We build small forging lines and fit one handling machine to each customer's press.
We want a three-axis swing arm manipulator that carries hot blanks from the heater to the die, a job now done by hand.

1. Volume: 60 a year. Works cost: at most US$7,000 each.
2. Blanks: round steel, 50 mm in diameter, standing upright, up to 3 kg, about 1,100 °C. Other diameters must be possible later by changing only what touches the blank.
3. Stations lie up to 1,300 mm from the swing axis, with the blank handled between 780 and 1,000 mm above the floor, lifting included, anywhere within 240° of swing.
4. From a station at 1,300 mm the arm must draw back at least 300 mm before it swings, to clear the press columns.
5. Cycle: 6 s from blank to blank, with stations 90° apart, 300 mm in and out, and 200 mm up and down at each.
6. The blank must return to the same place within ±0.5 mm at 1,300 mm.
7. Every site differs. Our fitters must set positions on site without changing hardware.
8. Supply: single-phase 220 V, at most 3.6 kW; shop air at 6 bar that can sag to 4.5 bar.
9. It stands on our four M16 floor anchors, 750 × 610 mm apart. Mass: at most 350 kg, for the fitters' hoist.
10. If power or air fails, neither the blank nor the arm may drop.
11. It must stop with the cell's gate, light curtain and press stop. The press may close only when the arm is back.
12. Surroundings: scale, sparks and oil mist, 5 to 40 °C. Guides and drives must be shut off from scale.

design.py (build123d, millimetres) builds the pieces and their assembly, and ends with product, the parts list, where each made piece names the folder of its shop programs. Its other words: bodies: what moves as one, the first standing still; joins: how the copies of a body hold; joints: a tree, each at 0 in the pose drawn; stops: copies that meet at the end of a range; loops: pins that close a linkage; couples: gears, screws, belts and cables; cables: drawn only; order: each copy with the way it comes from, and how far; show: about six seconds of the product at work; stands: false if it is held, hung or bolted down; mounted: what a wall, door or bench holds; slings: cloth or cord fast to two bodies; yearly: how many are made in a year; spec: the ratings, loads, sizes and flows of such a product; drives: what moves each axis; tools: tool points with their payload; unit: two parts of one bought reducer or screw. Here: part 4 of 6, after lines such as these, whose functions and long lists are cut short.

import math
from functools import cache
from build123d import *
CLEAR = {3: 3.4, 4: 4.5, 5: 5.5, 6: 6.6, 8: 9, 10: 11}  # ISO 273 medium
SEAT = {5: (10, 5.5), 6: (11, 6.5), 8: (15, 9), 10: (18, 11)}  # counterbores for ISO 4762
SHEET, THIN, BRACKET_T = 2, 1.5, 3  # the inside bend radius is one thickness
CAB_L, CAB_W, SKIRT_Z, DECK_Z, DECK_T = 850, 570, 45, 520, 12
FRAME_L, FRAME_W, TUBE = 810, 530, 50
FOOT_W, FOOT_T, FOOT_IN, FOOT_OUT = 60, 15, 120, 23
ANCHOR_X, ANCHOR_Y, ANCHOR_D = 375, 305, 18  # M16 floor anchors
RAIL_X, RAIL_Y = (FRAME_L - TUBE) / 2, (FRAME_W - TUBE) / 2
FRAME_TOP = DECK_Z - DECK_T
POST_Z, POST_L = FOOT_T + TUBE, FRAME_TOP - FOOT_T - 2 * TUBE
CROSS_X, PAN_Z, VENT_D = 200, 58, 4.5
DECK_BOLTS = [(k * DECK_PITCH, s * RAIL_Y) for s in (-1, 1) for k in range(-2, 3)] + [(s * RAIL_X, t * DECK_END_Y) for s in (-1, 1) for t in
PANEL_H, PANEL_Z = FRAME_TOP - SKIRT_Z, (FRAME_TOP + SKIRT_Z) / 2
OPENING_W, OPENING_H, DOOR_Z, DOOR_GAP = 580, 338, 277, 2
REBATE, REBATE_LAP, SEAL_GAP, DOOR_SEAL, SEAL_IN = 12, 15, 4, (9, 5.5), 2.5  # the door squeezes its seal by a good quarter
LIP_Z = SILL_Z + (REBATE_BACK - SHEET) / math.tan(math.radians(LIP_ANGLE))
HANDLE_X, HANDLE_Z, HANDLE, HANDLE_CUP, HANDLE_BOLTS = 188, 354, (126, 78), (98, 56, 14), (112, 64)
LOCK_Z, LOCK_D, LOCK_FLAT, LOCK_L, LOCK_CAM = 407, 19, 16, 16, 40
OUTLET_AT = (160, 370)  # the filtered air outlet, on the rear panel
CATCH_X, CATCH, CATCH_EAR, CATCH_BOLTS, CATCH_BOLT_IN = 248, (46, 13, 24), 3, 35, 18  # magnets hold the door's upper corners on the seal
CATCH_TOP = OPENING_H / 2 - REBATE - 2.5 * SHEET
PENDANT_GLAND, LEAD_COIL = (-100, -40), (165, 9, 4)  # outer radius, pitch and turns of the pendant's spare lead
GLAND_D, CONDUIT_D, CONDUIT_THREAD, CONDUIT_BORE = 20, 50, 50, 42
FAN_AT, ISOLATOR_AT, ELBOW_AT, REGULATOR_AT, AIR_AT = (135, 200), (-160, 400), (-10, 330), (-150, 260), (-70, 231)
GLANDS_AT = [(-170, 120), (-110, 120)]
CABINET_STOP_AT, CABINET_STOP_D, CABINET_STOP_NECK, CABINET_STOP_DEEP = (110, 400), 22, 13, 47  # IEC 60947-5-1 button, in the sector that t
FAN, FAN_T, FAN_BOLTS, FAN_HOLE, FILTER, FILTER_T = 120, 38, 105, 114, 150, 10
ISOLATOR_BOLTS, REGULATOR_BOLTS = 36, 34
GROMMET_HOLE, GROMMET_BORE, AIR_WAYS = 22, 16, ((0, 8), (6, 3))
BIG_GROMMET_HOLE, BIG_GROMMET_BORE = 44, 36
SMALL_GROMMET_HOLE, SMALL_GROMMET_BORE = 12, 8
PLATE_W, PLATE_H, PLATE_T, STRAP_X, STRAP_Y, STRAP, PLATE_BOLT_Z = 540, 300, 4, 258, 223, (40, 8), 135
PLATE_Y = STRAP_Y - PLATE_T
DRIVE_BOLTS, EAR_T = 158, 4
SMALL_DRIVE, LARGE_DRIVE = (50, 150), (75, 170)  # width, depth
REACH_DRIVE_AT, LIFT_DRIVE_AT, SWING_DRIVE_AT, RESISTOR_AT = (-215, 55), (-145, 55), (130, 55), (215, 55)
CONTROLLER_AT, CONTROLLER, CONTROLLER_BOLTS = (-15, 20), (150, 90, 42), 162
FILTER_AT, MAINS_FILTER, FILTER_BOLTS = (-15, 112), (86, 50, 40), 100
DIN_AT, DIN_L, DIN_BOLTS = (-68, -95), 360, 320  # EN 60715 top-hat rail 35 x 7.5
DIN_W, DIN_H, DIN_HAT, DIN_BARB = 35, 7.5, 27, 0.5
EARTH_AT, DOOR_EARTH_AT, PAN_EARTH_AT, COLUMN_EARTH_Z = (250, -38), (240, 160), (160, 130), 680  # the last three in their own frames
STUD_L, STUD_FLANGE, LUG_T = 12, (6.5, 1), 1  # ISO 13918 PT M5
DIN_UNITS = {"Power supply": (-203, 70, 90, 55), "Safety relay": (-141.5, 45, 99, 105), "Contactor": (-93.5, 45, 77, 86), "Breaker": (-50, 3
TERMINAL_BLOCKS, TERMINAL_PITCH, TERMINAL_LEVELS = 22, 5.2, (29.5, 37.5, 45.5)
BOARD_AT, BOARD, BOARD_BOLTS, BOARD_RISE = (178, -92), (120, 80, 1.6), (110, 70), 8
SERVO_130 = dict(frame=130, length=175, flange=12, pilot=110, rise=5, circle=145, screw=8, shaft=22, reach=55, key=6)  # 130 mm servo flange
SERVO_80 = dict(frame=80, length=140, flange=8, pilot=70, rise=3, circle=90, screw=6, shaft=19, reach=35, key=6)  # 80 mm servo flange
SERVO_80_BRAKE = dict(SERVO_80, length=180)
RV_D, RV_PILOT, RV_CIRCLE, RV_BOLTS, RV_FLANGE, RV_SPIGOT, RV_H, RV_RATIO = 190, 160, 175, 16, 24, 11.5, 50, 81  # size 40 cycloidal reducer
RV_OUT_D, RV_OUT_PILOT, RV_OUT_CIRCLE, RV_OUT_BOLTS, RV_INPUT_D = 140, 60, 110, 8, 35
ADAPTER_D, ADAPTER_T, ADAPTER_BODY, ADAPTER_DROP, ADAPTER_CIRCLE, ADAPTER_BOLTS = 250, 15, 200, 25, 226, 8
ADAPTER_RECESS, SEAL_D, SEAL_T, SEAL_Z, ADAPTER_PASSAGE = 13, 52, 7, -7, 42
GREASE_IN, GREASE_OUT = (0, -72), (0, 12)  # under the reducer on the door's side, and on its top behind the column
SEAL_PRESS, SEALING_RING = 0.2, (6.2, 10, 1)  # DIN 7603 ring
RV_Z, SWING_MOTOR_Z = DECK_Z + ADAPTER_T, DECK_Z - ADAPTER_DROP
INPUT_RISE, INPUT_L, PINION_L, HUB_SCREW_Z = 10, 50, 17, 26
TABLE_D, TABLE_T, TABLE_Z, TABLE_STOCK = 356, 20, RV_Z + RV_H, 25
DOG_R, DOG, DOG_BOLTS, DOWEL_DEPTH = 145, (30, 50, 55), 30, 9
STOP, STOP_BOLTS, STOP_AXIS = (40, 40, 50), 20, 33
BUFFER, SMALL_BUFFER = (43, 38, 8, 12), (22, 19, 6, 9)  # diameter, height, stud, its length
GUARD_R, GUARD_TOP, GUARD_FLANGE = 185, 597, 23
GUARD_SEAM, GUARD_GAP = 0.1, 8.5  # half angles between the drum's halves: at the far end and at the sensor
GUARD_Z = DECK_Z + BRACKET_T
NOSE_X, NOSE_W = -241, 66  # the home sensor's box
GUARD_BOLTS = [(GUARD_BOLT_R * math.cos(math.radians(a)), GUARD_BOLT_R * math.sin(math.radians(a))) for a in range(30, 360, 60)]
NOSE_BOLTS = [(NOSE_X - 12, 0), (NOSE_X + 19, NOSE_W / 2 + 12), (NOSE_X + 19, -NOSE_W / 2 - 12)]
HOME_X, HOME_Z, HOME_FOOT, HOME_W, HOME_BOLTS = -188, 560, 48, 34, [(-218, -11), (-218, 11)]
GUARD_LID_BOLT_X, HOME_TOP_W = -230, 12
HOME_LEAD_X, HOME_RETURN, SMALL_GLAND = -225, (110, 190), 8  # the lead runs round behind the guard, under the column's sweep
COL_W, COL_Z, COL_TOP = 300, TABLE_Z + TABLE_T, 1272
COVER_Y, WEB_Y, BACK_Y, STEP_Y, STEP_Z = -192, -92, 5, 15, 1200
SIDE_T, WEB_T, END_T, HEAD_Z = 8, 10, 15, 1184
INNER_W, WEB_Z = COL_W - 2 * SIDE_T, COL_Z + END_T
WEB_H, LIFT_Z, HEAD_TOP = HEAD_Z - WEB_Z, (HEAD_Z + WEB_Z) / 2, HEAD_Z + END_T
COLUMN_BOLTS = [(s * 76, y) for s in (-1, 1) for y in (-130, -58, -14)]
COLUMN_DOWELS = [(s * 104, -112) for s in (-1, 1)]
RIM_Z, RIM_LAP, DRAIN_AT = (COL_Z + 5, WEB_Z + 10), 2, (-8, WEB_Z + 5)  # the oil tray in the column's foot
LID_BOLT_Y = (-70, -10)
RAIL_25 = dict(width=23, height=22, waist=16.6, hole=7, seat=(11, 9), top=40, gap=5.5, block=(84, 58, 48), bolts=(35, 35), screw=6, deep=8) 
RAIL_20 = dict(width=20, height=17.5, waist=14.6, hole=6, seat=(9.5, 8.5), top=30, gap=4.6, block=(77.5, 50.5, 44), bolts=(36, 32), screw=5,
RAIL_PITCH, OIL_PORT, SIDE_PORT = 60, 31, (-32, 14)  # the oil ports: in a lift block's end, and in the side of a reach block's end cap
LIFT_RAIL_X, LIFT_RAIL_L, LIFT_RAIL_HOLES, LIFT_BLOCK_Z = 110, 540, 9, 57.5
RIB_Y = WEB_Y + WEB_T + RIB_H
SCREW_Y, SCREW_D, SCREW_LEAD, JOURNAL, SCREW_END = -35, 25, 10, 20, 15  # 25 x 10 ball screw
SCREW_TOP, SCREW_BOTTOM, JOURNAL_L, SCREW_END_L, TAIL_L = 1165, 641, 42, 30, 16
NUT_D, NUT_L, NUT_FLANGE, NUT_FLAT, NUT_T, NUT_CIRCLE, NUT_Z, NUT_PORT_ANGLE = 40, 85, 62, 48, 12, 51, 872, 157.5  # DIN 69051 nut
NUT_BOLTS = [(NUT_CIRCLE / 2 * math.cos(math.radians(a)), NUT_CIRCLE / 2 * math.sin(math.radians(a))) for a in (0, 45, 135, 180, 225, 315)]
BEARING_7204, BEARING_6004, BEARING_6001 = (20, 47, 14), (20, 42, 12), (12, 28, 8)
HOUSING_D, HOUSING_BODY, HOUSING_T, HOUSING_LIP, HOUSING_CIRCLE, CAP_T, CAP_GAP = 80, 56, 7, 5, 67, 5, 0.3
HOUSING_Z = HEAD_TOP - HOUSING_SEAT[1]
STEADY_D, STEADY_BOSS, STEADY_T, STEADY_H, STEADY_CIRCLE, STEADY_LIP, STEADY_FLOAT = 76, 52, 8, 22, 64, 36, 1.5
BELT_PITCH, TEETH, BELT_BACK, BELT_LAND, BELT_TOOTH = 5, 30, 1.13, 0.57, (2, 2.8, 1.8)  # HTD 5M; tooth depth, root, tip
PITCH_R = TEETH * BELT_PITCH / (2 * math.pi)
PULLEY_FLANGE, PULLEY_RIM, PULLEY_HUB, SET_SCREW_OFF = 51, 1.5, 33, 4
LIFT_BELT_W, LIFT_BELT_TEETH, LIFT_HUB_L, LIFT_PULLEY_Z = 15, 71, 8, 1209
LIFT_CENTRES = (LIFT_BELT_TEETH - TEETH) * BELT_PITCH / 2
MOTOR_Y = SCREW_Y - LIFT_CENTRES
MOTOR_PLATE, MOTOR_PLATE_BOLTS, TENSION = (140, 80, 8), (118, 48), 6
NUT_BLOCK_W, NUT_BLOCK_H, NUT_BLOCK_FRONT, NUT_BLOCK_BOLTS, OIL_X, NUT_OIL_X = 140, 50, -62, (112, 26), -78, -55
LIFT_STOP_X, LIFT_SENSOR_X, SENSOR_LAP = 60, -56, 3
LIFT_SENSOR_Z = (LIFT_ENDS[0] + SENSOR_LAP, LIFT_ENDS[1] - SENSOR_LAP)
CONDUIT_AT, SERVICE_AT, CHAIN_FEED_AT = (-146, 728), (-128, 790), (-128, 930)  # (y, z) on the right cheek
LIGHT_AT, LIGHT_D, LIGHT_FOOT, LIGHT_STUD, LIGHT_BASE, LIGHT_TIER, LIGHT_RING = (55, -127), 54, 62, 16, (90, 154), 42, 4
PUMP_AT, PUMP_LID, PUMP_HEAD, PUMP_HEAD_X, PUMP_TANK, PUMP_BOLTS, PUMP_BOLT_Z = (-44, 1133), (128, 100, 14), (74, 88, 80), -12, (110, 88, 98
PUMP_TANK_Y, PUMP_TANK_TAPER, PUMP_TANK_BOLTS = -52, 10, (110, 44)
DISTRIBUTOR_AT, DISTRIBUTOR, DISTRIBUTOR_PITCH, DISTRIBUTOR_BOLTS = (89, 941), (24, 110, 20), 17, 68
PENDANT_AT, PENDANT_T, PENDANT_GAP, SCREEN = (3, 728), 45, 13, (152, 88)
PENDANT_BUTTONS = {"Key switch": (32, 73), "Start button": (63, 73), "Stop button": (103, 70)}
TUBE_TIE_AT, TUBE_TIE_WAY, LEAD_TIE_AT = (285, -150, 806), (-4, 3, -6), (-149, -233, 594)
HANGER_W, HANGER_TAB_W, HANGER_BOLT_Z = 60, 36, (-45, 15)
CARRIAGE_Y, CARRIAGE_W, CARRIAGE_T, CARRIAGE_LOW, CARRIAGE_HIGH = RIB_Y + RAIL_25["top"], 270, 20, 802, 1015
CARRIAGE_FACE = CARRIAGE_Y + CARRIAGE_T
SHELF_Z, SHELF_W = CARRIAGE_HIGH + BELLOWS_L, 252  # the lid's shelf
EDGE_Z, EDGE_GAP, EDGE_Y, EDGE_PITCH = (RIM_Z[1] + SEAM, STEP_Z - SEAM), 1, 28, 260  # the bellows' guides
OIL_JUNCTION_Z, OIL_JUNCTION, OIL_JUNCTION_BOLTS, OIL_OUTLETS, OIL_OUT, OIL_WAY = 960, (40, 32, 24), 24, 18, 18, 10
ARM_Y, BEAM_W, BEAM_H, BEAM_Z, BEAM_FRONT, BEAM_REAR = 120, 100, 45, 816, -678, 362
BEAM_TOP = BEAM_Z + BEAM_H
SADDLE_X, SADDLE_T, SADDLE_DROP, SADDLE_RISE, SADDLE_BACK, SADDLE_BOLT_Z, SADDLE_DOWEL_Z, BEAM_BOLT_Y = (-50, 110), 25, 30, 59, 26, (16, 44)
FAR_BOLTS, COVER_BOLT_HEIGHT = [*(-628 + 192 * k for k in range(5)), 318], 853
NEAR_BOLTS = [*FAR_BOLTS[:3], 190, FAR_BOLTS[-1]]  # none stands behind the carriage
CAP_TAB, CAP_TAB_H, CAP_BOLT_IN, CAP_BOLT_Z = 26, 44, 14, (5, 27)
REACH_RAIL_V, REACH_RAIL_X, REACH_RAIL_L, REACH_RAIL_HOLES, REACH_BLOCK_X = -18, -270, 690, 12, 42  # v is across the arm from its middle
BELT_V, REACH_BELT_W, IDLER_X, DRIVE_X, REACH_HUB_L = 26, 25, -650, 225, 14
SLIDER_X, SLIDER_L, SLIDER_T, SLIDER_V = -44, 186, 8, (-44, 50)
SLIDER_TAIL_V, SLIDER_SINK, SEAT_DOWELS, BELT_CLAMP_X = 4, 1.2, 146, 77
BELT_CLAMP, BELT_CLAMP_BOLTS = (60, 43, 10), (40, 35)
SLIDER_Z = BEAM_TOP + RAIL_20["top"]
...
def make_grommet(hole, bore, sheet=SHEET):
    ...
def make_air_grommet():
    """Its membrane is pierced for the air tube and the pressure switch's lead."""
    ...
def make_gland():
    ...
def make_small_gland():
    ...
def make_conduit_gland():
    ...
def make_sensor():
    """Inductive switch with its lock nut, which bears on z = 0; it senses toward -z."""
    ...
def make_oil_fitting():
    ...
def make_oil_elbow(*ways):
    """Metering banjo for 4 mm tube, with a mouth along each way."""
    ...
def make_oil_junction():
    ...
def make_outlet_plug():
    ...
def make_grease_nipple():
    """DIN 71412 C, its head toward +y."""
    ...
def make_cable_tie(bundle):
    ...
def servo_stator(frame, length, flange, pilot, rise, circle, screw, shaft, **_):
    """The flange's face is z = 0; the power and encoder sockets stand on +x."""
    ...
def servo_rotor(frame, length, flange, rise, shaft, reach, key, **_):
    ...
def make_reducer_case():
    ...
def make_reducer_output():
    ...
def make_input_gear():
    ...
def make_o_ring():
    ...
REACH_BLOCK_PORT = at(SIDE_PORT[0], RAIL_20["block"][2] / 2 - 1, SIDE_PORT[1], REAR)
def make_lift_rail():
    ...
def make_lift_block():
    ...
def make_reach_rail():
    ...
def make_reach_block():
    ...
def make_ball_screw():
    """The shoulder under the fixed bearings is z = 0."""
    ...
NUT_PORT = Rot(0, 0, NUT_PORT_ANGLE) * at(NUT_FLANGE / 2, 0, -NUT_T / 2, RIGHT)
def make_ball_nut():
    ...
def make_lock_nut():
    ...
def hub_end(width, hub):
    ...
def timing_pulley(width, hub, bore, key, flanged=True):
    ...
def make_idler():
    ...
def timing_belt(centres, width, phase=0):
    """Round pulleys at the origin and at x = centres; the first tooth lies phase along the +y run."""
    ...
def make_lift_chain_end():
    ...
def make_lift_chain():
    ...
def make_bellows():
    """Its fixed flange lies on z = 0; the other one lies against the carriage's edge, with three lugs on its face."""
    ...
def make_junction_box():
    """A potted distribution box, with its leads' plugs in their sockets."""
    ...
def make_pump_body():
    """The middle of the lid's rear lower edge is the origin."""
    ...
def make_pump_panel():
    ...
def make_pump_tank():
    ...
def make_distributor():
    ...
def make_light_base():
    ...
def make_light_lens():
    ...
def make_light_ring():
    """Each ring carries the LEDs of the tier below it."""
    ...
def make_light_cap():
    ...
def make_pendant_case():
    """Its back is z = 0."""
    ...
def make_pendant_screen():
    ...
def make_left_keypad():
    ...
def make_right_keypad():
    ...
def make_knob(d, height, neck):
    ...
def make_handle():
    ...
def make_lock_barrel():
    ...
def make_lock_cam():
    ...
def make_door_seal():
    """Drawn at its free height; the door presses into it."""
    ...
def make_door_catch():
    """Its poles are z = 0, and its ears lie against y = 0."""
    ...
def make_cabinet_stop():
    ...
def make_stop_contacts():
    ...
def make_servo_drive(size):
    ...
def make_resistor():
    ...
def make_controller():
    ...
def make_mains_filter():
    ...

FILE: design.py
def din_section(foot, waist, rim):
    half = [(foot, 0), (waist, DIN_H - 1), (rim, DIN_H - 1), (rim, DIN_H)]
    return Plane.YZ * outline(half + [(-y, z) for y, z in half[::-1]])


def make_din_rail():
    with BuildPart() as rail:
        extrude(din_section(DIN_HAT / 2, DIN_HAT / 2, DIN_W / 2), amount=DIN_L / 2, both=True)
        Block((-DIN_L, DIN_L), (1 - DIN_HAT / 2, DIN_HAT / 2 - 1), (1, DIN_H), mode=Mode.SUBTRACT)
        with GridLocations(DIN_BOLTS, 0, 2, 1):
            Hole(CLEAR[4] / 2)
    return rail.part


def din_ways(name):
    return row(TERMINAL_PITCH, TERMINAL_BLOCKS) if name == "Terminal row" else row(11, int(DIN_UNITS[name][1] // 11))


def make_din_unit(name):
    """A unit clipped on the top-hat rail, with its terminals on the two shoulders."""
    _, width, height, depth = DIN_UNITS[name]
    d, levels = (3.5, TERMINAL_LEVELS) if name == "Terminal row" else (5, [height * 3 / 8])
    with BuildPart() as unit:
        Block((-width / 2, width / 2), (-height / 2, height / 2), (3, depth - 12))
        Block((-width / 2, width / 2), (-height / 4, height / 4), (depth - 12, depth))
        extrude(din_section(DIN_W / 2 + 2, DIN_W / 2 - DIN_BARB, DIN_W / 2 + 0.02), amount=width, both=True, mode=Mode.SUBTRACT)
        for s in BOTH:  # slits free the two catches
            Block((-width / 2, width / 2), (s * (DIN_W / 2 - 2), s * DIN_W / 2), (DIN_H, 24), mode=Mode.SUBTRACT)
            Block((-width / 2, width / 2), (s * (DIN_W / 2 + 2), s * (DIN_W / 2 + 4)), (0, 24), mode=Mode.SUBTRACT)
        with Locations(*[(x, s * y, depth - 12) for x in din_ways(name) for y in levels for s in BOTH]):
            Drilled(d, 2)
    return unit.part


@cache
def make_standoff():
    with BuildPart() as standoff:
        add(make_nut(2, 5.5, BOARD_RISE))
        add(turned([(0, -5), (1.5, -5), (1.5, 1), (0, 1)]))
        with Locations((0, 0, BOARD_RISE)):
            Drilled(3, 6)
    return standoff.part


def make_fan():
    with BuildPart() as fan:
        with BuildSketch():
            RectangleRounded(FAN, FAN, 6)
            Circle(FAN_HOLE / 2, mode=Mode.SUBTRACT)
        extrude(amount=-FAN_T)
        Cylinder(26, FAN_T - 2, align=UNDER)
        with PolarLocations(FAN_HOLE / 4 + 10, 4, 45):
            Box(FAN_HOLE / 2 - 16, 5, 4, align=UNDER)
        with Locations((0, 0, -FAN_T / 2)):
            with PolarLocations(39, 7):
                Box(30, 30, 1.5, rotation=(40, 0, 0))
        with GridLocations(FAN_BOLTS, FAN_BOLTS, 2, 2):
            Drilled(4, 12)
    return fan.part


@cache
def make_fan_filter():
    with BuildPart() as grille:
        with BuildSketch():
            RectangleRounded(FILTER, FILTER, 5)
            with GridLocations(0, 10, 1, 11):
                Rectangle(FAN_BOLTS - 14, 5, mode=Mode.SUBTRACT)
        extrude(amount=FILTER_T)
        with GridLocations(FAN_BOLTS, FAN_BOLTS, 2, 2):
            Hole(CLEAR[4] / 2)
    return grille.part


ISOLATOR_L, ISOLATOR_PLATE = 62, 5


def make_isolator_body():
    with BuildPart() as body:
        Box(52, 52, ISOLATOR_L, align=UNDER)
        with GridLocations(ISOLATOR_BOLTS, 0, 2, 1):
            Drilled(4, 10)
    return body.part


def make_isolator_knob():
    with BuildPart() as knob:
        with BuildSketch():
            RectangleRounded(64, 64, 5)
        extrude(amount=ISOLATOR_PLATE)
        Cylinder(12, 14, align=ON)
        with BuildSketch():
            SlotOverall(52, 11, rotation=90)
        extrude(amount=30)
        Cylinder(3, SHEET, align=UNDER)
        with GridLocations(ISOLATOR_BOLTS, 0, 2, 1):
            Hole(CLEAR[4] / 2)
    return knob.part


REGULATOR_OUT, PRESSURE_SWITCH_X = 32, 26


def make_regulator():
    """Filter regulator with gauge and pressure switch, on its bracket; G1/4 ports along x."""
    with BuildPart() as regulator:
        Block((-24, 24), (-8, 8), (0, 3))
        Block((-10, 10), (-25, -6), (0, REGULATOR_OUT))
        Block((-20, 20), (-48, -10), (REGULATOR_OUT - 20, REGULATOR_OUT + 20))
        with Locations(at(0, -10, REGULATOR_OUT, REAR)):
            Cylinder(12, 40, align=ON)
        with Locations(at(0, -48, REGULATOR_OUT, FRONT)):
            Cylinder(17, 55, align=ON)
        with Locations((0, -29, REGULATOR_OUT + 20)):
            Cylinder(18, 16, align=ON)
        with Locations(at(-32, -29, REGULATOR_OUT, RIGHT)):
            Cylinder(7, 64, align=ON)
        with Locations((PRESSURE_SWITCH_X, 0, REGULATOR_OUT)):
            Box(8, 29, 18, align=(Align.CENTER, Align.MAX, Align.CENTER))
        with GridLocations(REGULATOR_BOLTS, 0, 2, 1):
            Hole(CLEAR[4] / 2, 3)
    return regulator.part


# ================================================================ where the pieces go
FRONT_WALL = CAB * at(0, -CAB_W / 2, 0, FRONT)
SERVICE_WALL = CAB * at(CAB_L / 2, 0, 0, RIGHT)
PLATE = CAB * at(0, PLATE_Y, DOOR_Z, FRONT)
DECK = CAB * Pos(0, 0, DECK_Z)
COVER = at(0, COVER_Y, 0, FRONT)
CHEEK = at(COL_W / 2, 0, 0, RIGHT)
SCREW = Pos(0, SCREW_Y)
LIFT_MOTOR = Pos(0, MOTOR_Y, HEAD_TOP)
LIFT_BELT_Z = LIFT_PULLEY_Z + hub_end(LIFT_BELT_W, LIFT_HUB_L)
MOTOR_TURN = -180 / TEETH  # the belt's odd tooth count sets the two pulleys half a tooth apart
SCREW_PULLEY, MOTOR_PULLEY = at(0, SCREW_Y, LIFT_BELT_Z, turn=90), at(0, MOTOR_Y, LIFT_BELT_Z, turn=90 + MOTOR_TURN)
LIFT_RAILS = [at(s * LIFT_RAIL_X, RIB_Y, LIFT_Z, REAR, 90) for s in BOTH]
PUMP, LIGHT = Pos(PUMP_AT[0], COVER_Y, PUMP_AT[1]), Pos(*LIGHT_AT, COL_TOP)
PENDANT = at(PENDANT_AT[0], COVER_Y - PENDANT_GAP, PENDANT_AT[1], FRONT)
PENDANT_FACE = PENDANT * Pos(0, 0, PENDANT_T)
ARM = Pos(0, ARM_Y)
BELT_PHASE = (BELT_CLAMP_X + BELT_PITCH / 2 - IDLER_X) % BELT_PITCH  # the belt's teeth lie in the clamp's grooves
REACH_TURN = math.degrees(BELT_PHASE / PITCH_R)
IDLER, DRIVE_PULLEY = (at(x, ARM_Y + BELT_V, PULLEY_Z, FRONT, -REACH_TURN) for x in (IDLER_X, DRIVE_X))
GEARBOX_FACE = at(DRIVE_X, GEARBOX_Y, PULLEY_Z, FRONT)
REACH_MOTOR = GEARBOX_FACE * Pos(0, 0, -GEARBOX["length"]) * Rot(0, 0, -90)
GEAR_PLATE = at(DRIVE_X, GEARBOX_Y, PULLEY_Z, REAR)
YOKE, STUB, OUTBOARD = (GEARBOX_FACE * Pos(0, 0, z) for z in (GEAR_PLATE_T, STUB_Z, OUTBOARD_Z))
TENSION_BLOCK = at(TENSIONER_X, ARM_Y + BEAM_W / 2, TENSIONER_Z, REAR)
SLIDER = Pos(SLIDER_X, ARM_Y, SLIDER_Z)
BELT_GRIP = Pos(BELT_CLAMP_X, ARM_Y + BELT_V, SLIDER_Z)
TONGS = Pos(TONG_X, ARM_Y, TONG_Z)
CYLINDER_FACE = TONGS * at(TONG_BACK, 0, 0, LEFT, 90)
LEVERS = [TONGS * Pos(0, s * PIVOT_V) * Rot(90 - s * 90, 0, 0) for s in BOTH]
LINK_ANGLE = -math.degrees(math.asin((PIVOT_V + TAIL[1] - CROSS_V) / LINK_L))
CONDUIT_GLANDS = [SERVICE_WALL * Pos(*ELBOW_AT), CHEEK * Pos(*CONDUIT_AT)]
GLANDS = [*(SERVICE_WALL * Pos(*p) for p in GLANDS_AT), CAB * at(*PENDANT_GLAND, PAN_Z, DOWN)]
BEHIND = at(0, 0, -SHEET, DOWN)  # a nut on the far side of a sheet
EARTHS = [PLATE * Pos(*EARTH_AT), CAB * Pos(*PAN_EARTH_AT, PAN_Z + SHEET), FRONT_WALL * Pos(*DOOR_EARTH_AT) * BEHIND, at(0, WEB_Y, COLUMN_EARTH_Z, FRONT)]
HANDLES = [FRONT_WALL * Pos(s * HANDLE_X, HANDLE_Z) for s in BOTH]
GREASE_INLET, GREASE_OUTLET = CAB * at(*GREASE_IN, SWING_MOTOR_Z, DOWN), Pos(*GREASE_OUT, TABLE_Z + 8)
CABINET_STOP, OUTLET = SERVICE_WALL * Pos(*CABINET_STOP_AT), CAB * at(0, CAB_W / 2, 0, REAR) * Pos(*OUTLET_AT)
DOOR_CATCHES = [FRONT_WALL * Pos(s * CATCH_X, DOOR_Z + CATCH_TOP, -SHEET) for s in BOTH]
PINION_TOP = Pos(0, 0, SWING_MOTOR_Z + INPUT_RISE + INPUT_L + PINION_L)
STOP_FACE = at(0, 0, STOP_AXIS) * at(0, STOP[1] / 2, 0, REAR)
PUMP_BOLT_PLACES = [(PUMP_AT[0] + s * PUMP_BOLTS / 2, PUMP_AT[1] + PUMP_BOLT_Z) for s in BOTH]
OIL_JUNCTION_FACE = at(0, CARRIAGE_FACE, OIL_JUNCTION_Z, REAR)
REACH_BLOCKS = [Pos(SLIDER_X + s * REACH_BLOCK_X, ARM_Y + REACH_RAIL_V, BEAM_TOP) for s in BOTH]
AIR_FITTINGS = [TONGS * at(TONG_BACK + x, -CYLINDER / 2, 0, FRONT, turn) for x, turn in zip(CYLINDER_PORTS, (45, 0))]
SIDES = ((-1, FRONT), (1, REAR))
LIFT_CHAIN_BEND = Location(Plane((LIFT_CHAIN_X, LIFT_CHAIN_Y, LIFT_CHAIN_Z), x_dir=DOWN, z_dir=RIGHT))
REACH_CHAIN_BEND = Pos(REACH_CHAIN_X, REACH_CHAIN_Y, REACH_CHAIN_Z)

JUNCTIONS = [at(COLUMN_JUNCTION_AT[0], WEB_Y, COLUMN_JUNCTION_AT[1], FRONT), at(HOOD_JUNCTION_AT[0], CARRIAGE_FACE + HOOD_BACK_T, HOOD_JUNCTION_AT[1], REAR)]


def on(face, points, z=0):
    return [face * Pos(x, y, z) for x, y in points]


def set_screw(pulley, width, bore, length):
    return pulley * at(0, bore / 2 + length, -hub_end(width, SET_SCREW_OFF), REAR)


HANDLE_HOLES = [p for handle in HANDLES for p in on(handle, corners(*HANDLE_BOLTS))]
REGULATOR_HOLES = on(SERVICE_WALL * Pos(*REGULATOR_AT), circle(REGULATOR_BOLTS, 2))
HANGER_HOLES = on(COVER * Pos(*PENDANT_AT), [(0, z) for z in HANGER_BOLT_Z])
CATCH_HOLES = [catch * at(x, 0, -CATCH_BOLT_IN, FRONT) for catch in DOOR_CATCHES for x in row(CATCH_BOLTS, 2)]
OUTLET_HOLES = on(OUTLET, corners(FAN_BOLTS, FAN_BOLTS))
SHELF_HOLES = on(Pos(), BELLOWS_FEET, SHELF_Z)


def raised(places, z):
    return [place * Pos(0, 0, z) for place in places]


PLACES = {
    "Foot": [CAB * at(x, y, 0, turn=0 if y > 0 else 180) for x, y in corners(2 * ANCHOR_X, 2 * ANCHOR_Y)],
    "Base rail": [CAB * Rot(0, 0, a) * Pos(0, -RAIL_Y, FOOT_T + TUBE / 2) for a in (0, 180)],
    "Base end rail": [CAB * Rot(0, 0, a) * Pos(0, -RAIL_X, FOOT_T + TUBE / 2) for a in (90, 270)],
    "Top rail": [CAB * Rot(0, 0, a) * Pos(0, -RAIL_Y, FRAME_TOP - TUBE / 2) for a in (0, 180)],
    "Top end rail": [CAB * Rot(0, 0, a) * Pos(0, -RAIL_X, FRAME_TOP - TUBE / 2) for a in (90, 270)],
    "Cross rail": [CAB * at(s * CROSS_X, 0, FRAME_TOP - TUBE / 2, turn=90) for s in BOTH],
    "Post": [CAB * Pos(x, y, POST_Z + POST_L / 2) * Rot(0, math.copysign(90, x), 0) for x, y in corners(2 * RAIL_X, 2 * RAIL_Y)],
    "Strap": [CAB * at(s * STRAP_X, STRAP_Y, POST_Z + POST_L / 2, FRONT) for s in BOTH],
    "Handle": HANDLES,
    "Sheet nut": [p * BEHIND for p in (*HANDLE_HOLES, *REGULATOR_HOLES, *HANGER_HOLES, *CATCH_HOLES, *OUTLET_HOLES, *SHELF_HOLES)],
    "Door catch": DOOR_CATCHES,
    "Fan filter": [SERVICE_WALL * Pos(*FAN_AT), OUTLET],
    "Earth stud": EARTHS,
    "Earth lug": [*raised(EARTHS, STUD_FLANGE[1]), GEAR_PLATE * Pos(*GEAR_EARTH_AT)],
    "Earth nut": raised(EARTHS, STUD_FLANGE[1] + LUG_T),
    "Sealing ring": [GREASE_OUTLET, PINION_TOP, CHEEK * Pos(*DRAIN_AT)],
    "Grease nipple": [GREASE_INLET],
    "Guard flange": [DECK, DECK * at(0, 0, BRACKET_T, DOWN)],
    "Guard drum": [CAB * at(0, 0, GUARD_Z, turn=turn) for turn in (GUARD_SEAM, 180 + GUARD_GAP)],
    "Small drive": on(PLATE, (REACH_DRIVE_AT, LIFT_DRIVE_AT)),
    "Standoff": on(PLATE, BOARD_POSTS),
    "Gland": GLANDS,
    "Gland nut": [p * BEHIND for p in GLANDS],
    "Conduit gland": CONDUIT_GLANDS,
    "Conduit nut": [p * BEHIND for p in CONDUIT_GLANDS],
    "Grommet": [CHEEK * Pos(*SERVICE_AT), at(HOOD_X[0], *HOOD_OIL_AT, LEFT)],
    "Deck washer": on(DECK, DECK_BOLTS),
    "Stop block": LIFT_STOPS,
    "Buffer": [*(DECK * p for p in SWING_BUFFERS), *(p * STOP_FACE for p in LIFT_STOPS)],
    "Sensor": [CAB * at(HOME_X - BRACKET_T, 0, HOME_Z, LEFT), *(at(LIFT_SENSOR_X, WEB_Y, z, FRONT) for z in LIFT_SENSOR_Z)],
    "Column dowel": [Pos(x, y, COL_Z - END_T) for x, y in COLUMN_DOWELS],
    "Rail rib": [at(s * LIFT_RAIL_X, RIB_Y, LIFT_Z, REAR, s * 90) for s in BOTH],
    "Cover post": on(COVER, COVER_POSTS, -SHEET),
    "Bellows": BELLOWS,
    "Bellows guide": [at(s * EDGE_BOLT_X, BACK_Y, EDGE_MIDDLE, REAR, 90 + s * 90) for s in BOTH],
    "Lift rail": LIFT_RAILS,
    "Lift block": [at(x, RIB_Y, LIFT_Z + z, REAR, 90) for x, z in LIFT_BLOCKS],
    "Thrust bearing inner": [SCREW * Pos(0, 0, SCREW_TOP + k * BEARING_7204[2]) for k in range(2)],
    "Thrust bearing outer": [SCREW * Pos(0, 0, SCREW_TOP + k * BEARING_7204[2]) for k in range(2)],
    "Pump nut": [p * BEHIND for p in on(COVER, PUMP_BOLT_PLACES)],
    "Light nut": [LIGHT * BEHIND],
    "Junction box": JUNCTIONS,
    "Light ring": [LIGHT * Pos(0, 0, LIGHT_BASE[1] + k * LIGHT_TIER - LIGHT_RING) for k in (1, 2, 3)],
    "Outlet plug": [COVER * Pos(*DISTRIBUTOR_AT) * p for p in PLUGGED_OUTLETS],
    "Oil fitting": [SCREW * Pos(0, 0, NUT_Z) * NUT_PORT],
    "Oil elbow": [*(at(x, RIB_Y + OIL_PORT, z, turn=90) for x, z in LIFT_OIL_PORTS), REACH_BLOCKS[0] * REACH_BLOCK_PORT * Rot(0, 0, 180)],
    "Oil tee": [REACH_BLOCKS[1] * REACH_BLOCK_PORT],
    "Saddle": [Pos(x, CARRIAGE_FACE, BEAM_Z) for x in SADDLE_X],
    "Saddle dowel": [at(x, CARRIAGE_FACE - 10, BEAM_Z + SADDLE_DOWEL_Z, REAR) for x in SADDLE_X],
    "Beam dowel": [Pos(x, ARM_Y, BEAM_Z - 12) for x in SADDLE_X],
    "Seat dowel": [SLIDER * Pos(x) for x in row(SEAT_DOWELS, 2)],
    "End cap": [Pos(BEAM_FRONT, ARM_Y, BEAM_Z), at(BEAM_REAR, ARM_Y, BEAM_Z, turn=180)],
    "Reach block": REACH_BLOCKS,
    "Idler bearing inner": [IDLER * Pos(0, 0, z) for z in (IDLER_W / 2 - BEARING_6001[2], -IDLER_W / 2)],
    "Idler bearing outer": [IDLER * Pos(0, 0, z) for z in (IDLER_W / 2 - BEARING_6001[2], -IDLER_W / 2)],
    "Yoke dowel": on(YOKE, YOKE_DOWELS, -8),
    "Reach buffer": [ARM * at(IDLER_BLOCK_X + IDLER_BLOCK_L / 2, REACH_BUFFER_V, REACH_BUFFER_Z, RIGHT), ARM * at(REACH_STOP_X - REACH_STOP[0] / 2, REACH_BUFFER_V, REACH_BUFFER_Z, LEFT)],
    "Reach sensor": [Pos(x, ARM_Y + BELT_V, BEAM_TOP) for x in REACH_SENSOR_X],
    "Mount dowel": [Pos(x, ARM_Y, BAR_Z - MOUNT_T) for x in MOUNT_DOWELS],
    "Lever": LEVERS,
    "Finger": LEVERS,
    "Bush": LEVERS,
    "Link": [p * at(*TAIL, 0, turn=LINK_ANGLE) for p in LEVERS],
    "Pivot pin": [TONGS * Pos(0, s * PIVOT_V, TONG_H / 2 - PIVOT_SEAT[1]) for s in BOTH],
    "Guide key": [TONGS * cheek for cheek in TONG_CHEEKS],
    "Link pin": [TONGS * Pos(x, s * v, -LEVER_H / 2) for x, v in ((TAIL[0], PIVOT_V + TAIL[1]), (CROSS_X_PIN, CROSS_V)) for s in BOTH],
    "Air elbow": AIR_FITTINGS[:1],
    "Check valve": AIR_FITTINGS[1:],
}

CAP, BUTTON, SUNK, SET, HEX = "ISO4762", "ISO7380", "ISO10642", "ISO4026", "ISO4017"
SCREWS = {  # standard, thread, length, and the face under each head
    "Handle screw": (BUTTON, 4, 10, raised(HANDLE_HOLES, 2)),
    "Catch screw": (CAP, 4, 12, raised(CATCH_HOLES, CATCH_EAR)),
    "Plate screw": (CAP, 6, 12, on(PLATE, corners(2 * STRAP_X, 2 * PLATE_BOLT_Z))),
    "Unit screw": (CAP, 4, 8, on(PLATE, UNIT_BOLTS, EAR_T)),
    "DIN screw": (BUTTON, 4, 6, on(PLATE, RAIL_BOLTS, 1)),
    "Board screw": (BUTTON, 3, 6, on(PLATE, BOARD_POSTS, BOARD_RISE + BOARD[2])),
    "Earth screw": (CAP, 5, 10, on(GEAR_PLATE, [GEAR_EARTH_AT], LUG_T)),
    "Fan screw": (BUTTON, 4, 20, on(SERVICE_WALL * Pos(*FAN_AT), corners(FAN_BOLTS, FAN_BOLTS), FILTER_T)),
    "Outlet screw": (BUTTON, 4, 20, raised(OUTLET_HOLES, FILTER_T)),
    "Isolator screw": (BUTTON, 4, 16, on(SERVICE_WALL * Pos(*ISOLATOR_AT), circle(ISOLATOR_BOLTS, 2), ISOLATOR_PLATE)),
    "Regulator screw": (CAP, 4, 12, raised(REGULATOR_HOLES, 3)),
    "Deck screw": (HEX, 8, 25, on(DECK, DECK_BOLTS, 1.6)),
    "Adapter screw": (CAP, 10, 25, on(DECK, circle(ADAPTER_CIRCLE, ADAPTER_BOLTS, 22.5), ADAPTER_T)),
    "Swing motor screw": (CAP, 8, 25, on(CAB * at(0, 0, SWING_MOTOR_Z, DOWN), circle(SERVO_130["circle"], 4, 45), SERVO_130["flange"])),
    "Input gear screw": (CAP, 6, 35, raised([PINION_TOP], SEALING_RING[2])),
    "Grease plug": (CAP, 6, 8, raised([GREASE_OUTLET], SEALING_RING[2])),
    "Reducer screw": (CAP, 8, 40, on(CAB, circle(RV_CIRCLE, RV_BOLTS, 11.25), RV_Z + RV_FLANGE)),
    "Swing stop screw": (CAP, 10, 30, [DECK * at(x, y, -DECK_T, DOWN) for x, y in SWING_STOP_BOLTS]),
    "Bracket screw": (CAP, 5, 12, on(DECK, HOME_BOLTS, BRACKET_T)),
    "Guard screw": (CAP, 5, 12, on(DECK, GUARD_BOLTS + NOSE_BOLTS, BRACKET_T)),
    "Guard lid screw": (CAP, 4, 8, on(CAB, [(GUARD_LID_BOLT_X, 0)], GUARD_TOP)),
    "Table screw": (CAP, 10, 25, on(Pos(), circle(RV_OUT_CIRCLE, RV_OUT_BOLTS, 22.5), COL_Z - SEAT[10][1])),
    "Dog screw": (CAP, 10, 25, on(Pos(-DOG_R), circle(DOG_BOLTS, 2, 90), COL_Z - SEAT[10][1])),
    "Column screw": (CAP, 10, 30, on(Pos(), COLUMN_BOLTS, WEB_Z)),
    "Lift stop screw": (CAP, 8, 25, [p * at(x, 0, -WEB_T, DOWN) for p in LIFT_STOPS for x in row(STOP_BOLTS, 2)]),
    "Lift rail screw": (CAP, 6, 25, [p * Pos(x, 0, RAIL_25["height"] - RAIL_25["seat"][1]) for p in LIFT_RAILS for x in row(RAIL_PITCH, LIFT_RAIL_HOLES)]),
    "Steady screw": (CAP, 6, 20, on(SCREW, circle(STEADY_CIRCLE, 4, 45), WEB_Z + STEADY_T)),
    "Housing screw": (CAP, 6, 25, on(SCREW, circle(HOUSING_CIRCLE, 4, 45), HOUSING_Z + HOUSING_T + CAP_GAP + CAP_T)),
    "Lift motor screw": (CAP, 6, 16, on(LIFT_MOTOR * at(0, 0, 0, DOWN), circle(SERVO_80["circle"], 4, 45), SERVO_80["flange"])),
    "Motor plate screw": (CAP, 6, 20, on(LIFT_MOTOR, corners(*MOTOR_PLATE_BOLTS), MOTOR_PLATE[2])),
    "Pulley set screw": (SET, 5, 6, [set_screw(SCREW_PULLEY, LIFT_BELT_W, SCREW_END, 6), set_screw(MOTOR_PULLEY, LIFT_BELT_W, SERVO_80["shaft"], 6),
                                     set_screw(DRIVE_PULLEY, REACH_BELT_W, GEARBOX["shaft"], 6)]),
    "Drain plug": (CAP, 6, 8, raised(PLACES["Sealing ring"][2:], SEALING_RING[2])),
    "Edge screw": (BUTTON, 4, 10, [guide * Pos(0, z, THIN) for guide in PLACES["Bellows guide"] for z in row(EDGE_PITCH, 3)]),
    "Flange screw": (BUTTON, 4, 10, raised([*on(Pos(), BELLOWS_FEET, COL_Z), *SHELF_HOLES], SHEET)),
    "Bellows screw": (BUTTON, 4, 10, raised(BELLOWS_HEADS, SHEET)),
    "Lid screw": (BUTTON, 4, 10, on(Pos(), [(s * (COL_W - SIDE_T) / 2, y) for s in BOTH for y in LID_BOLT_Y], COL_TOP)),
    "Cover screw": (CAP, 6, 12, on(COVER, COVER_POSTS)),
    "Pump screw": (CAP, 5, 16, on(COVER, PUMP_BOLT_PLACES, 5)),
    "Distributor screw": (CAP, 4, 10, on(COVER * Pos(*DISTRIBUTOR_AT) * BEHIND, circle(DISTRIBUTOR_BOLTS, 2, 90))),
    "Hanger screw": (BUTTON, 4, 10, raised(HANGER_HOLES, SHEET)),
    "Junction screw": (CAP, 4, 25, [box * Pos(x, 0, JUNCTION[2]) for box in JUNCTIONS for x in row(JUNCTION_BOLTS, 2)]),
    "Lift chain screw": (BUTTON, 5, 10, on(CHEEK, [(LIFT_CHAIN_Y + y, LIFT_CHAIN_BOLT_Z) for y in row(CHAIN_BOLTS, 2)], 3)),
    "Nut screw": (CAP, 6, 25, on(SCREW * at(0, 0, NUT_Z, DOWN), NUT_BOLTS, NUT_T)),
    "Lift block screw": (CAP, 6, 20, on(at(0, CARRIAGE_FACE, LIFT_Z, REAR), LIFT_BLOCK_BOLTS, -SEAT[6][1])),
    "Nut block screw": (CAP, 8, 25, on(at(0, CARRIAGE_FACE, NUT_Z + NUT_BLOCK_H / 2, REAR), corners(*NUT_BLOCK_BOLTS), -SEAT[8][1])),
    "Oil junction screw": (CAP, 4, 35, on(OIL_JUNCTION_FACE, circle(OIL_JUNCTION_BOLTS, 2), OIL_JUNCTION[2])),
    "Saddle screw": (CAP, 8, 35, [at(x, CARRIAGE_FACE + SADDLE_BACK - SEAT[8][1], BEAM_Z + z, REAR) for x in SADDLE_X for z in SADDLE_BOLT_Z]),
    "Beam screw": (CAP, 8, 35, [at(x, ARM_Y + s * BEAM_BOLT_Y, BEAM_Z - SADDLE_DROP + SEAT[8][1], DOWN) for x in SADDLE_X for s in BOTH]),
    "Reach rail screw": (CAP, 5, 20, on(ARM, [(REACH_RAIL_X + x, REACH_RAIL_V) for x in row(RAIL_PITCH, REACH_RAIL_HOLES)], BEAM_TOP + RAIL_20["height"] - RAIL_20["seat"][1])),
    "Idler screw": (CAP, 5, 20, on(ARM, [(IDLER_BLOCK_X + x, IDLER_BOLT_V) for x in row(IDLER_BOLTS, 2)], BEAM_TOP + 10)),
    "Reach stop screw": (CAP, 5, 45, on(ARM, [(REACH_STOP_X, REACH_BUFFER_V + v) for v in row(REACH_STOP_BOLTS, 2)], BEAM_TOP + REACH_STOP[2] - SEAT[5][1])),
    "Sensor screw": (CAP, 3, 20, [p * Pos(x, 0, FLAT_SENSOR[2] - 5) for p in PLACES["Reach sensor"] for x in row(FLAT_SENSOR_BOLTS, 2)]),
    "Gearbox screw": (BUTTON, 6, 16, on(GEARBOX_FACE, circle(GEARBOX["circle"], 4, 45), GEAR_PLATE_T - GEAR_PLATE_SEAT[1])),
    "Stub screw": (CAP, 6, 40, raised([OUTBOARD], BEARING_6004[2] + STUB_END)),
    "Yoke screw": (CAP, 6, 65, on(YOKE, YOKE_BOLTS, YOKE_L)),
    "Reach motor screw": (CAP, 6, 20, on(REACH_MOTOR * at(0, 0, 0, DOWN), circle(SERVO_80["circle"], 4, 45), SERVO_80["flange"])),
    "Hub set screw": (SET, 6, 10, [REACH_MOTOR * at(0, SERVO_80["shaft"] / 2 + 10, HUB_SCREW_Z, REAR)]),
    "Gearbox plate screw": (CAP, 5, 20, [at(DRIVE_X + x, GEARBOX_Y, z, REAR) for x in row(GEAR_PLATE_BOLTS, 2) for z in GEAR_PLATE_BOLT_Z]),
    "Tension block screw": (CAP, 5, 16, on(TENSION_BLOCK, circle(TENSIONER_BOLTS, 2, 90), TENSIONER[2])),
    "Jack screw": (CAP, 5, JACK_L, [at(DRIVE_X - GEAR_PLATE_W / 2 - JACK_L, ARM_Y + (BEAM_W + TENSIONER[2]) / 2, TENSIONER_Z, LEFT)]),
    "Cable clamp screw": (CAP, 5, 25, [at(CABLE_CLAMP_X + x, ARM_Y, BEAM_Z - CABLE_CLAMP[2], DOWN) for x in row(CABLE_CLAMP_BOLTS, 2)]),
    "Motor cover screw": (BUTTON, 4, 8, [at(DRIVE_X + s * (GEAR_PLATE_W / 2 + THIN), GEARBOX_Y - GEAR_PLATE_T / 2, z, way) for s, way in ((-1, LEFT), (1, RIGHT)) for z in MOTOR_COVER_BOLT_Z]),
    "Beam cover screw": (BUTTON, 5, 8, [ARM * at(x, s * (BEAM_W / 2 + THIN), COVER_BOLT_HEIGHT, way) for (s, way), bolts in zip(SIDES, (NEAR_BOLTS, FAR_BOLTS)) for x in bolts]),
    "End cap screw": (CAP, 5, 10, [p * at(CAP_BOLT_IN, s * (BEAM_W / 2 + SHEET), z, way) for p in PLACES["End cap"] for s, way in SIDES for z in CAP_BOLT_Z]),
    "Tray screw": (BUTTON, 5, 8, [ARM * at(x, BEAM_W / 2 + SHEET, TRAY_BOLT_Z, REAR) for x in TRAY_BOLTS]),
    "Hood screw": (CAP, 8, 20, [at(x, CARRIAGE_FACE + HOOD_BACK_T, z, REAR) for x, z in HOOD_BOLTS]),
    "Valve screw": (CAP, 4, 12, [at(VALVE_AT[0] + x, CARRIAGE_FACE + HOOD_BACK_T, VALVE_AT[1], REAR) for x in row(VALVE_BOLTS, 2)]),
    "Guide screw": (CAP, 5, 10, [at(GUIDE_BOLT_X, GUIDE_Y, z, FRONT) for z in GUIDE_BOLT_Z]),
    "Reach chain screw": (BUTTON, 5, 8, [at(x, REACH_CHAIN_Y + y, z, DOWN) for x, z in zip(REACH_CHAIN_ENDS, (BEAM_Z, ARM_BRACKET_TOP - BRACKET_T)) for y in row(CHAIN_BOLTS, 2)]),
    "Reach block screw": (SUNK, 5, 12, on(SLIDER, REACH_BLOCK_BOLTS, SLIDER_T - SLIDER_SINK)),
    "Belt clamp screw": (SUNK, 4, 16, on(BELT_GRIP, corners(*BELT_CLAMP_BOLTS), SLIDER_T)),
    "Seat screw": (CAP, 6, 16, on(ARM, [(SLIDER_X + x, 0) for x in row(SEAT_BOLTS, 3)], BAR_Z - SEAT[6][1])),

    "Bar cap screw": (CAP, 6, 25, on(ARM * Pos(SLIDER_X), BAR_CAP_HOLES, BAR_CAP_TOP - SEAT[6][1])),
    "Chain bracket screw": (CAP, 5, 12, on(ARM, ARM_BRACKET_BOLTS, BAR_CAP_TOP + BRACKET_T)),
    "Mount screw": (CAP, 6, 16, on(ARM, MOUNT_BOLTS, BAR_Z + BAR_WALL + INSERT[2])),
    "Tong body screw": (SUNK, 5, 20, on(TONGS, TONG_BOLTS, BAR_Z - TONG_Z)),
    "Pivot set screw": (SET, 4, 5, [TONGS * at(0, s * TONG_W / 2, t * TONG_SET_Z, way) for s, way in SIDES for t in BOTH]),
    "Key screw": (SUNK, 4, 12, [key * Pos(x) for key in PLACES["Guide key"] for x in KEY_BOLTS]),
    "Cylinder screw": (CAP, 5, 40, on(TONGS * at(TONG_BACK, 0, 0, RIGHT), corners(CYLINDER_BOLTS, CYLINDER_BOLTS), CYLINDER_L - CYLINDER_SEAT[1])),
    "Crosshead screw": (CAP, 6, 25, [TONGS * at(CROSS_REAR - CROSSHEAD[0], 0, 0, LEFT)]),
    "Finger screw": (SUNK, 5, 20, [p * at(x, FINGER_ROOT[2], 0, REAR) for p in LEVERS for x in FINGER_BOLTS]),
}
PLACES.update({name: screw[3] for name, screw in SCREWS.items()})


def placed(name, piece):
    return [place * piece for place in PLACES[name]]


def screws(name):
    standard, d, length, _ = SCREWS[name]
    return placed(name, make_bolt(d, length) if standard == HEX else make_screw(standard, d, length))


if __name__ == "__main__":
    assembly = Compound(children=[
        *placed("Foot", make_foot()),  # Foot
        *placed("Base rail", make_base_rail()),  # Base rail
        *placed("Base end rail", make_base_end_rail()),  # Base end rail
        *placed("Post", make_post()),  # Post
        *placed("Top rail", make_top_rail()),  # Top rail
        *placed("Top end rail", make_top_end_rail()),  # Top end rail
        *placed("Cross rail", make_cross_rail()),  # Cross rail
        *placed("Strap", make_strap()),  # Strap
        CAB * Pos(0, 0, PAN_Z) * make_floor_pan(),  # Floor pan-1
        FRONT_WALL * Pos(0, PANEL_Z) * make_front_panel(),  # Front panel-1
        CAB * at(0, CAB_W / 2, PANEL_Z, REAR) * make_rear_panel(),  # Rear panel-1
        CAB * at(-CAB_L / 2, 0, PANEL_Z, LEFT) * make_end_panel(),  # End panel-1
        SERVICE_WALL * Pos(0, PANEL_Z) * make_service_panel(),  # Service panel-1
        FRONT_WALL * Pos(0, DOOR_Z, -SHEET) * make_rebate_spacer(),  # Rebate spacer-1
        FRONT_WALL * Pos(0, DOOR_Z, -SHEET - SEAL_GAP) * make_door_rebate(),  # Door rebate-1
        FRONT_WALL * Pos(0, DOOR_Z, -SHEET - SEAL_GAP) * make_door_seal(),  # Door seal-1
        FRONT_WALL * Pos(0, DOOR_Z) * make_door(),  # Door-1
        FRONT_WALL * Pos(0, LIP_Z, -SHEET) * make_door_lip(),  # Door lip-1
        *placed("Handle", make_handle()),  # Handle
        FRONT_WALL * Pos(0, LOCK_Z) * make_lock_barrel(),  # Lock barrel-1
        FRONT_WALL * Pos(0, LOCK_Z) * BEHIND * make_nut(LOCK_D, 22, 3),  # Lock nut-1
        FRONT_WALL * Pos(0, LOCK_Z) * make_lock_cam(),  # Lock cam-1
        *placed("Door catch", make_door_catch()),  # Door catch
        PLATE * make_electrical_plate(),  # Electrical plate-1
        *placed("Small drive", make_servo_drive(SMALL_DRIVE)),  # Small drive
        PLATE * Pos(*SWING_DRIVE_AT) * make_servo_drive(LARGE_DRIVE),  # Swing drive-1
        PLATE * Pos(*RESISTOR_AT) * make_resistor(),  # Braking resistor-1
        PLATE * Pos(*CONTROLLER_AT) * make_controller(),  # Controller-1
        PLATE * Pos(*FILTER_AT) * make_mains_filter(),  # Mains filter-1
        PLATE * Pos(*DIN_AT) * make_din_rail(),  # DIN rail-1
        PLATE * Pos(DIN_UNITS["Power supply"][0], DIN_AT[1]) * make_din_unit("Power supply"),  # Power supply-1
        PLATE * Pos(DIN_UNITS["Safety relay"][0], DIN_AT[1]) * make_din_unit("Safety relay"),  # Safety relay-1
        PLATE * Pos(DIN_UNITS["Contactor"][0], DIN_AT[1]) * make_din_unit("Contactor"),  # Contactor-1
        PLATE * Pos(DIN_UNITS["Breaker"][0], DIN_AT[1]) * make_din_unit("Breaker"),  # Breaker-1
        PLATE * Pos(DIN_UNITS["Terminal row"][0], DIN_AT[1]) * make_din_unit("Terminal row"),  # Terminal row-1
        *placed("Earth stud", make_weld_stud()),  # Earth stud
        *placed("Earth lug", make_ring(5.3, 10, LUG_T)),  # Earth lug
        *placed("Earth nut", make_nyloc(5)),  # Earth nut
        *placed("Sheet nut", make_nyloc(4)),  # Sheet nut
        *placed("Standoff", make_standoff()),  # Standoff
        PLATE * Pos(*BOARD_AT, BOARD_RISE) * make_relay_board(),  # Relay board-1
        SERVICE_WALL * Pos(*FAN_AT, -SHEET) * make_fan(),  # Fan-1
        *placed("Fan filter", make_fan_filter()),  # Fan filter
        SERVICE_WALL * Pos(*ISOLATOR_AT, -SHEET) * make_isolator_body(),  # Isolator-1
        SERVICE_WALL * Pos(*ISOLATOR_AT) * make_isolator_knob(),  # Isolator knob-1
        CABINET_STOP * make_cabinet_stop(),  # Cabinet stop button-1
        CABINET_STOP * BEHIND * make_ring(CABINET_STOP_D, 29, 6),  # Cabinet stop nut-1
        CABINET_STOP * Pos(0, 0, -CABINET_STOP_NECK) * make_stop_contacts(),  # Cabinet stop contacts-1
        SERVICE_WALL * Pos(*REGULATOR_AT) * make_regulator(),  # Air regulator-1
        *placed("Gland", make_gland()),  # Gland
        *placed("Gland nut", make_nut(GLAND_D, 26, 5)),  # Gland nut
        *placed("Conduit gland", make_conduit_gland()),  # Conduit gland
        *placed("Conduit nut", make_nut(CONDUIT_THREAD, 60, 7)),  # Conduit nut
        SERVICE_WALL * Pos(*AIR_AT) * make_air_grommet(),  # Air grommet-1
        *placed("Grommet", make_grommet(GROMMET_HOLE, GROMMET_BORE)),  # Grommet
        DECK * make_top_plate(),  # Top plate-1
        *placed("Deck washer", make_ring(8.4, 16, 1.6)),  # Deck washer
        DECK * make_swing_adapter(),  # Swing adapter-1
        DECK * Pos(0, 0, SEAL_Z) * make_ring(RV_INPUT_D, SEAL_D + SEAL_PRESS, SEAL_T),  # Shaft seal-1
        *placed("Sealing ring", make_ring(*SEALING_RING)),  # Sealing ring
        *placed("Grease nipple", make_grease_nipple()),  # Grease nipple
        CAB * Pos(0, 0, SWING_MOTOR_Z) * servo_stator(**SERVO_130),  # Swing motor-1
        CAB * Pos(0, 0, SWING_MOTOR_Z) * servo_rotor(**SERVO_130),  # Swing rotor-1
        CAB * Pos(0, 0, SWING_MOTOR_Z + INPUT_RISE) * make_input_gear(),  # Input gear-1
        CAB * Pos(0, 0, RV_Z) * make_reducer_case(),  # Reducer case-1
        CAB * Pos(0, 0, RV_Z - 6) * make_o_ring(),  # Reducer O-ring-1
        Pos(0, 0, RV_Z) * make_reducer_output(),  # Reducer output-1
        DECK * SWING_STOP_PLACE * make_swing_stop(),  # Swing stop-1
        *placed("Stop block", make_stop_block()),  # Stop block
        *placed("Buffer", make_buffer(BUFFER)),  # Buffer
        DECK * Pos(HOME_X) * make_sensor_bracket(),  # Sensor bracket-1
        *placed("Sensor", make_sensor()),  # Sensor
        *placed("Guard flange", make_guard_flange()),  # Guard flange
        *placed("Guard drum", make_guard_drum()),  # Guard drum
        DECK * make_nose_flange(),  # Nose flange-1
        CAB * Pos(NOSE_X, 0, GUARD_Z) * make_guard_nose(),  # Guard nose-1
        CAB * at(HOME_LEAD_X, NOSE_W / 2, HOME_Z, REAR) * make_grommet(SMALL_GROMMET_HOLE, SMALL_GROMMET_BORE),  # Guard grommet-1
        DECK * Pos(*HOME_RETURN) * make_small_gland(),  # Small gland-1
        CAB * Pos(NOSE_X, 0, GUARD_TOP) * make_guard_lid(),  # Guard lid-1
        Pos(0, 0, TABLE_Z) * make_turntable(),  # Turntable-1
        Pos(-DOG_R, 0, TABLE_Z) * make_swing_dog(),  # Swing dog-1
        Pos(-DOG_R, 0, TABLE_Z - 8) * make_dowel(8, 16),  # Dog dowel-1
        *placed("Column dowel", make_dowel(8, 28)),  # Column dowel
        Pos(0, 0, COL_Z) * make_column_foot(),  # Column foot-1
        at(0, WEB_Y, LIFT_Z, FRONT) * make_column_web(),  # Column web-1
        at((SIDE_T - COL_W) / 2, 0, COL_Z, RIGHT) * make_column_side(),  # Column side-1
        at((COL_W - SIDE_T) / 2, 0, COL_Z, RIGHT) * make_chain_side(),  # Chain side-1
        Pos(0, 0, HEAD_Z) * make_column_head(),  # Column head-1
        *placed("Rail rib", make_rail_rib()),  # Rail rib
        *placed("Cover post", make_cover_post()),  # Cover post
        *placed("Lift rail", make_lift_rail()),  # Lift rail
        *placed("Lift block", make_lift_block()),  # Lift block
        SCREW * at(0, 0, SCREW_TOP, turn=90) * make_ball_screw(),  # Ball screw-1
        SCREW * Pos(0, 0, NUT_Z) * make_ball_nut(),  # Ball nut-1
        SCREW * Pos(0, 0, NUT_Z) * make_nut_block(),  # Nut block-1
        SCREW * Pos(0, 0, WEB_Z) * make_steady_housing(),  # Steady housing-1
        SCREW * Pos(0, 0, SCREW_BOTTOM - BEARING_6004[2]) * make_inner_ring(BEARING_6004),  # Steady bearing inner-1
        SCREW * Pos(0, 0, SCREW_BOTTOM - BEARING_6004[2]) * make_outer_ring(BEARING_6004),  # Steady bearing outer-1
        SCREW * Pos(0, 0, SCREW_BOTTOM - BEARING_6004[2] - CLIP_20[1]) * make_circlip(CLIP_20[0], 25, CLIP_20[1]),  # Screw circlip-1
        SCREW * Pos(0, 0, HOUSING_Z) * make_bearing_housing(),  # Bearing housing-1
        *placed("Thrust bearing inner", make_inner_ring(BEARING_7204)),  # Thrust bearing inner
        *placed("Thrust bearing outer", make_outer_ring(BEARING_7204)),  # Thrust bearing outer
        SCREW * Pos(0, 0, SCREW_TOP + 2 * BEARING_7204[2]) * make_lock_nut(),  # Bearing nut-1
        SCREW * Pos(0, 0, HOUSING_Z + HOUSING_T + CAP_GAP) * make_bearing_cap(),  # Bearing cap-1
        SCREW_PULLEY * timing_pulley(LIFT_BELT_W, LIFT_HUB_L, SCREW_END, 5),  # Screw pulley-1
        LIFT_MOTOR * make_motor_plate(),  # Motor plate-1
        LIFT_MOTOR * servo_stator(**SERVO_80_BRAKE),  # Lift motor-1
        LIFT_MOTOR * Rot(0, 0, 90 + MOTOR_TURN) * servo_rotor(**SERVO_80_BRAKE),  # Lift rotor-1
        MOTOR_PULLEY * timing_pulley(LIFT_BELT_W, LIFT_HUB_L, SERVO_80["shaft"], SERVO_80["key"], flanged=False),  # Motor pulley-1
        at(0, SCREW_Y, LIFT_BELT_Z, turn=-90) * timing_belt(LIFT_CENTRES, LIFT_BELT_W),  # Lift belt-1
        at(0, BACK_Y, sum(RIM_Z) / 2, REAR) * make_drip_rim(),  # Drip rim-1
        *placed("Bellows guide", make_bellows_guide()),  # Bellows guide
        *placed("Bellows", make_bellows()),  # Bellows
        Pos(0, 0, COL_TOP) * make_column_lid(),  # Column lid-1
        Pos(0, 0, COL_Z) * make_front_cover(),  # Front cover-1
        at(-COL_W / 2, 0, COL_Z, RIGHT) * make_left_cheek(),  # Left cheek-1
        CHEEK * Pos(0, COL_Z, -SHEET) * make_right_cheek(),  # Right cheek-1
        CHEEK * Pos(*CHAIN_FEED_AT) * make_grommet(BIG_GROMMET_HOLE, BIG_GROMMET_BORE),  # Chain grommet-1
        PUMP * make_pump_body(),  # Oil pump-1
        PUMP * at(PUMP_HEAD_X, 3 - PUMP_LID[1], 62, FRONT) * make_pump_panel(),  # Pump panel-1
        PUMP * Pos(0, PUMP_TANK_Y) * make_pump_tank(),  # Pump tank-1
        *placed("Pump nut", make_nyloc(5)),  # Pump nut
        COVER * Pos(*DISTRIBUTOR_AT) * make_distributor(),  # Distributor-1
        *placed("Outlet plug", make_outlet_plug()),  # Outlet plug
        Location(Plane(TUBE_TIE_AT, z_dir=TUBE_TIE_WAY)) * make_cable_tie(14),  # Tube tie-1
        Location(Plane(LEAD_TIE_AT, z_dir=UP)) * make_cable_tie(8),  # Lead tie-1
        *placed("Junction box", make_junction_box()),  # Junction box
        LIGHT * make_light_base(),  # Light base-1
        *placed("Light nut", make_nut(LIGHT_STUD, 22, 5)),  # Light nut
        LIGHT * Pos(0, 0, LIGHT_BASE[1]) * make_light_lens(),  # Green lens-1
        LIGHT * Pos(0, 0, LIGHT_BASE[1] + LIGHT_TIER) * make_light_lens(),  # Amber lens-1
        LIGHT * Pos(0, 0, LIGHT_BASE[1] + 2 * LIGHT_TIER) * make_light_lens(),  # Red lens-1
        *placed("Light ring", make_light_ring()),  # Light ring
        LIGHT * Pos(0, 0, LIGHT_BASE[1] + 3 * LIGHT_TIER) * make_light_cap(),  # Light cap-1
        Pos(PENDANT_AT[0], COVER_Y, PENDANT_AT[1]) * make_pendant_hanger(),  # Pendant hanger-1
        PENDANT * make_pendant_case(),  # Pendant-1
        PENDANT_FACE * Pos(0, 0, -4) * make_pendant_screen(),  # Pendant screen-1
        PENDANT_FACE * Pos(0, 0, -1) * make_left_keypad(),  # Left keypad-1
        PENDANT_FACE * Pos(0, 0, -1) * make_right_keypad(),  # Right keypad-1
        PENDANT_FACE * Pos(106, 26, 0.5) * make_knob(26, 6, 24),  # Hand wheel-1
        PENDANT_FACE * Pos(*PENDANT_BUTTONS["Key switch"]) * make_knob(16, 10, 18),  # Key switch-1
        PENDANT_FACE * Pos(*PENDANT_BUTTONS["Start button"]) * make_knob(16, 7, 18),  # Start button-1
        PENDANT_FACE * Pos(*PENDANT_BUTTONS["Stop button"]) * make_knob(28, 18, 18),  # Stop button-1
        LIFT_CHAIN_BEND * make_lift_chain(),  # Lift chain-1
        LIFT_CHAIN_BEND * Pos(chain_end(LIFT_CHAIN, "moving"), 0, LIFT_CHAIN["r"]) * make_lift_chain_end(),  # Lift chain end-1
        Pos(0, CARRIAGE_Y, LIFT_Z) * make_carriage_plate(),  # Carriage plate-1
        *placed("Oil fitting", make_oil_fitting()),  # Oil fitting
        *placed("Oil elbow", make_oil_elbow(RIGHT)),  # Oil elbow
        *placed("Oil tee", make_oil_elbow(LEFT, RIGHT)),  # Oil tee
        OIL_JUNCTION_FACE * make_oil_junction(),  # Oil junction-1
        *placed("Saddle", make_saddle()),  # Saddle
        *placed("Saddle dowel", make_dowel(6, 20)),  # Saddle dowel
        *placed("Beam dowel", make_dowel(6, 20)),  # Beam dowel
        Pos(0, ARM_Y, BEAM_Z) * make_beam(),  # Beam-1
        Pos(REACH_RAIL_X, ARM_Y + REACH_RAIL_V, BEAM_TOP) * make_reach_rail(),  # Reach rail-1
        *placed("Reach block", make_reach_block()),  # Reach block
        Pos(IDLER_BLOCK_X, ARM_Y, BEAM_TOP) * make_idler_block(),  # Idler block-1
        Pos(IDLER_BLOCK_X, ARM_Y + IDLER_DOWEL_V, BEAM_TOP - 8) * make_dowel(8, 16),  # Idler dowel-1
        at(IDLER_X, ARM_Y + IDLER_FACE_V, PULLEY_Z, REAR) * make_idler_axle(),  # Idler axle-1
        IDLER * make_idler(),  # Idler-1
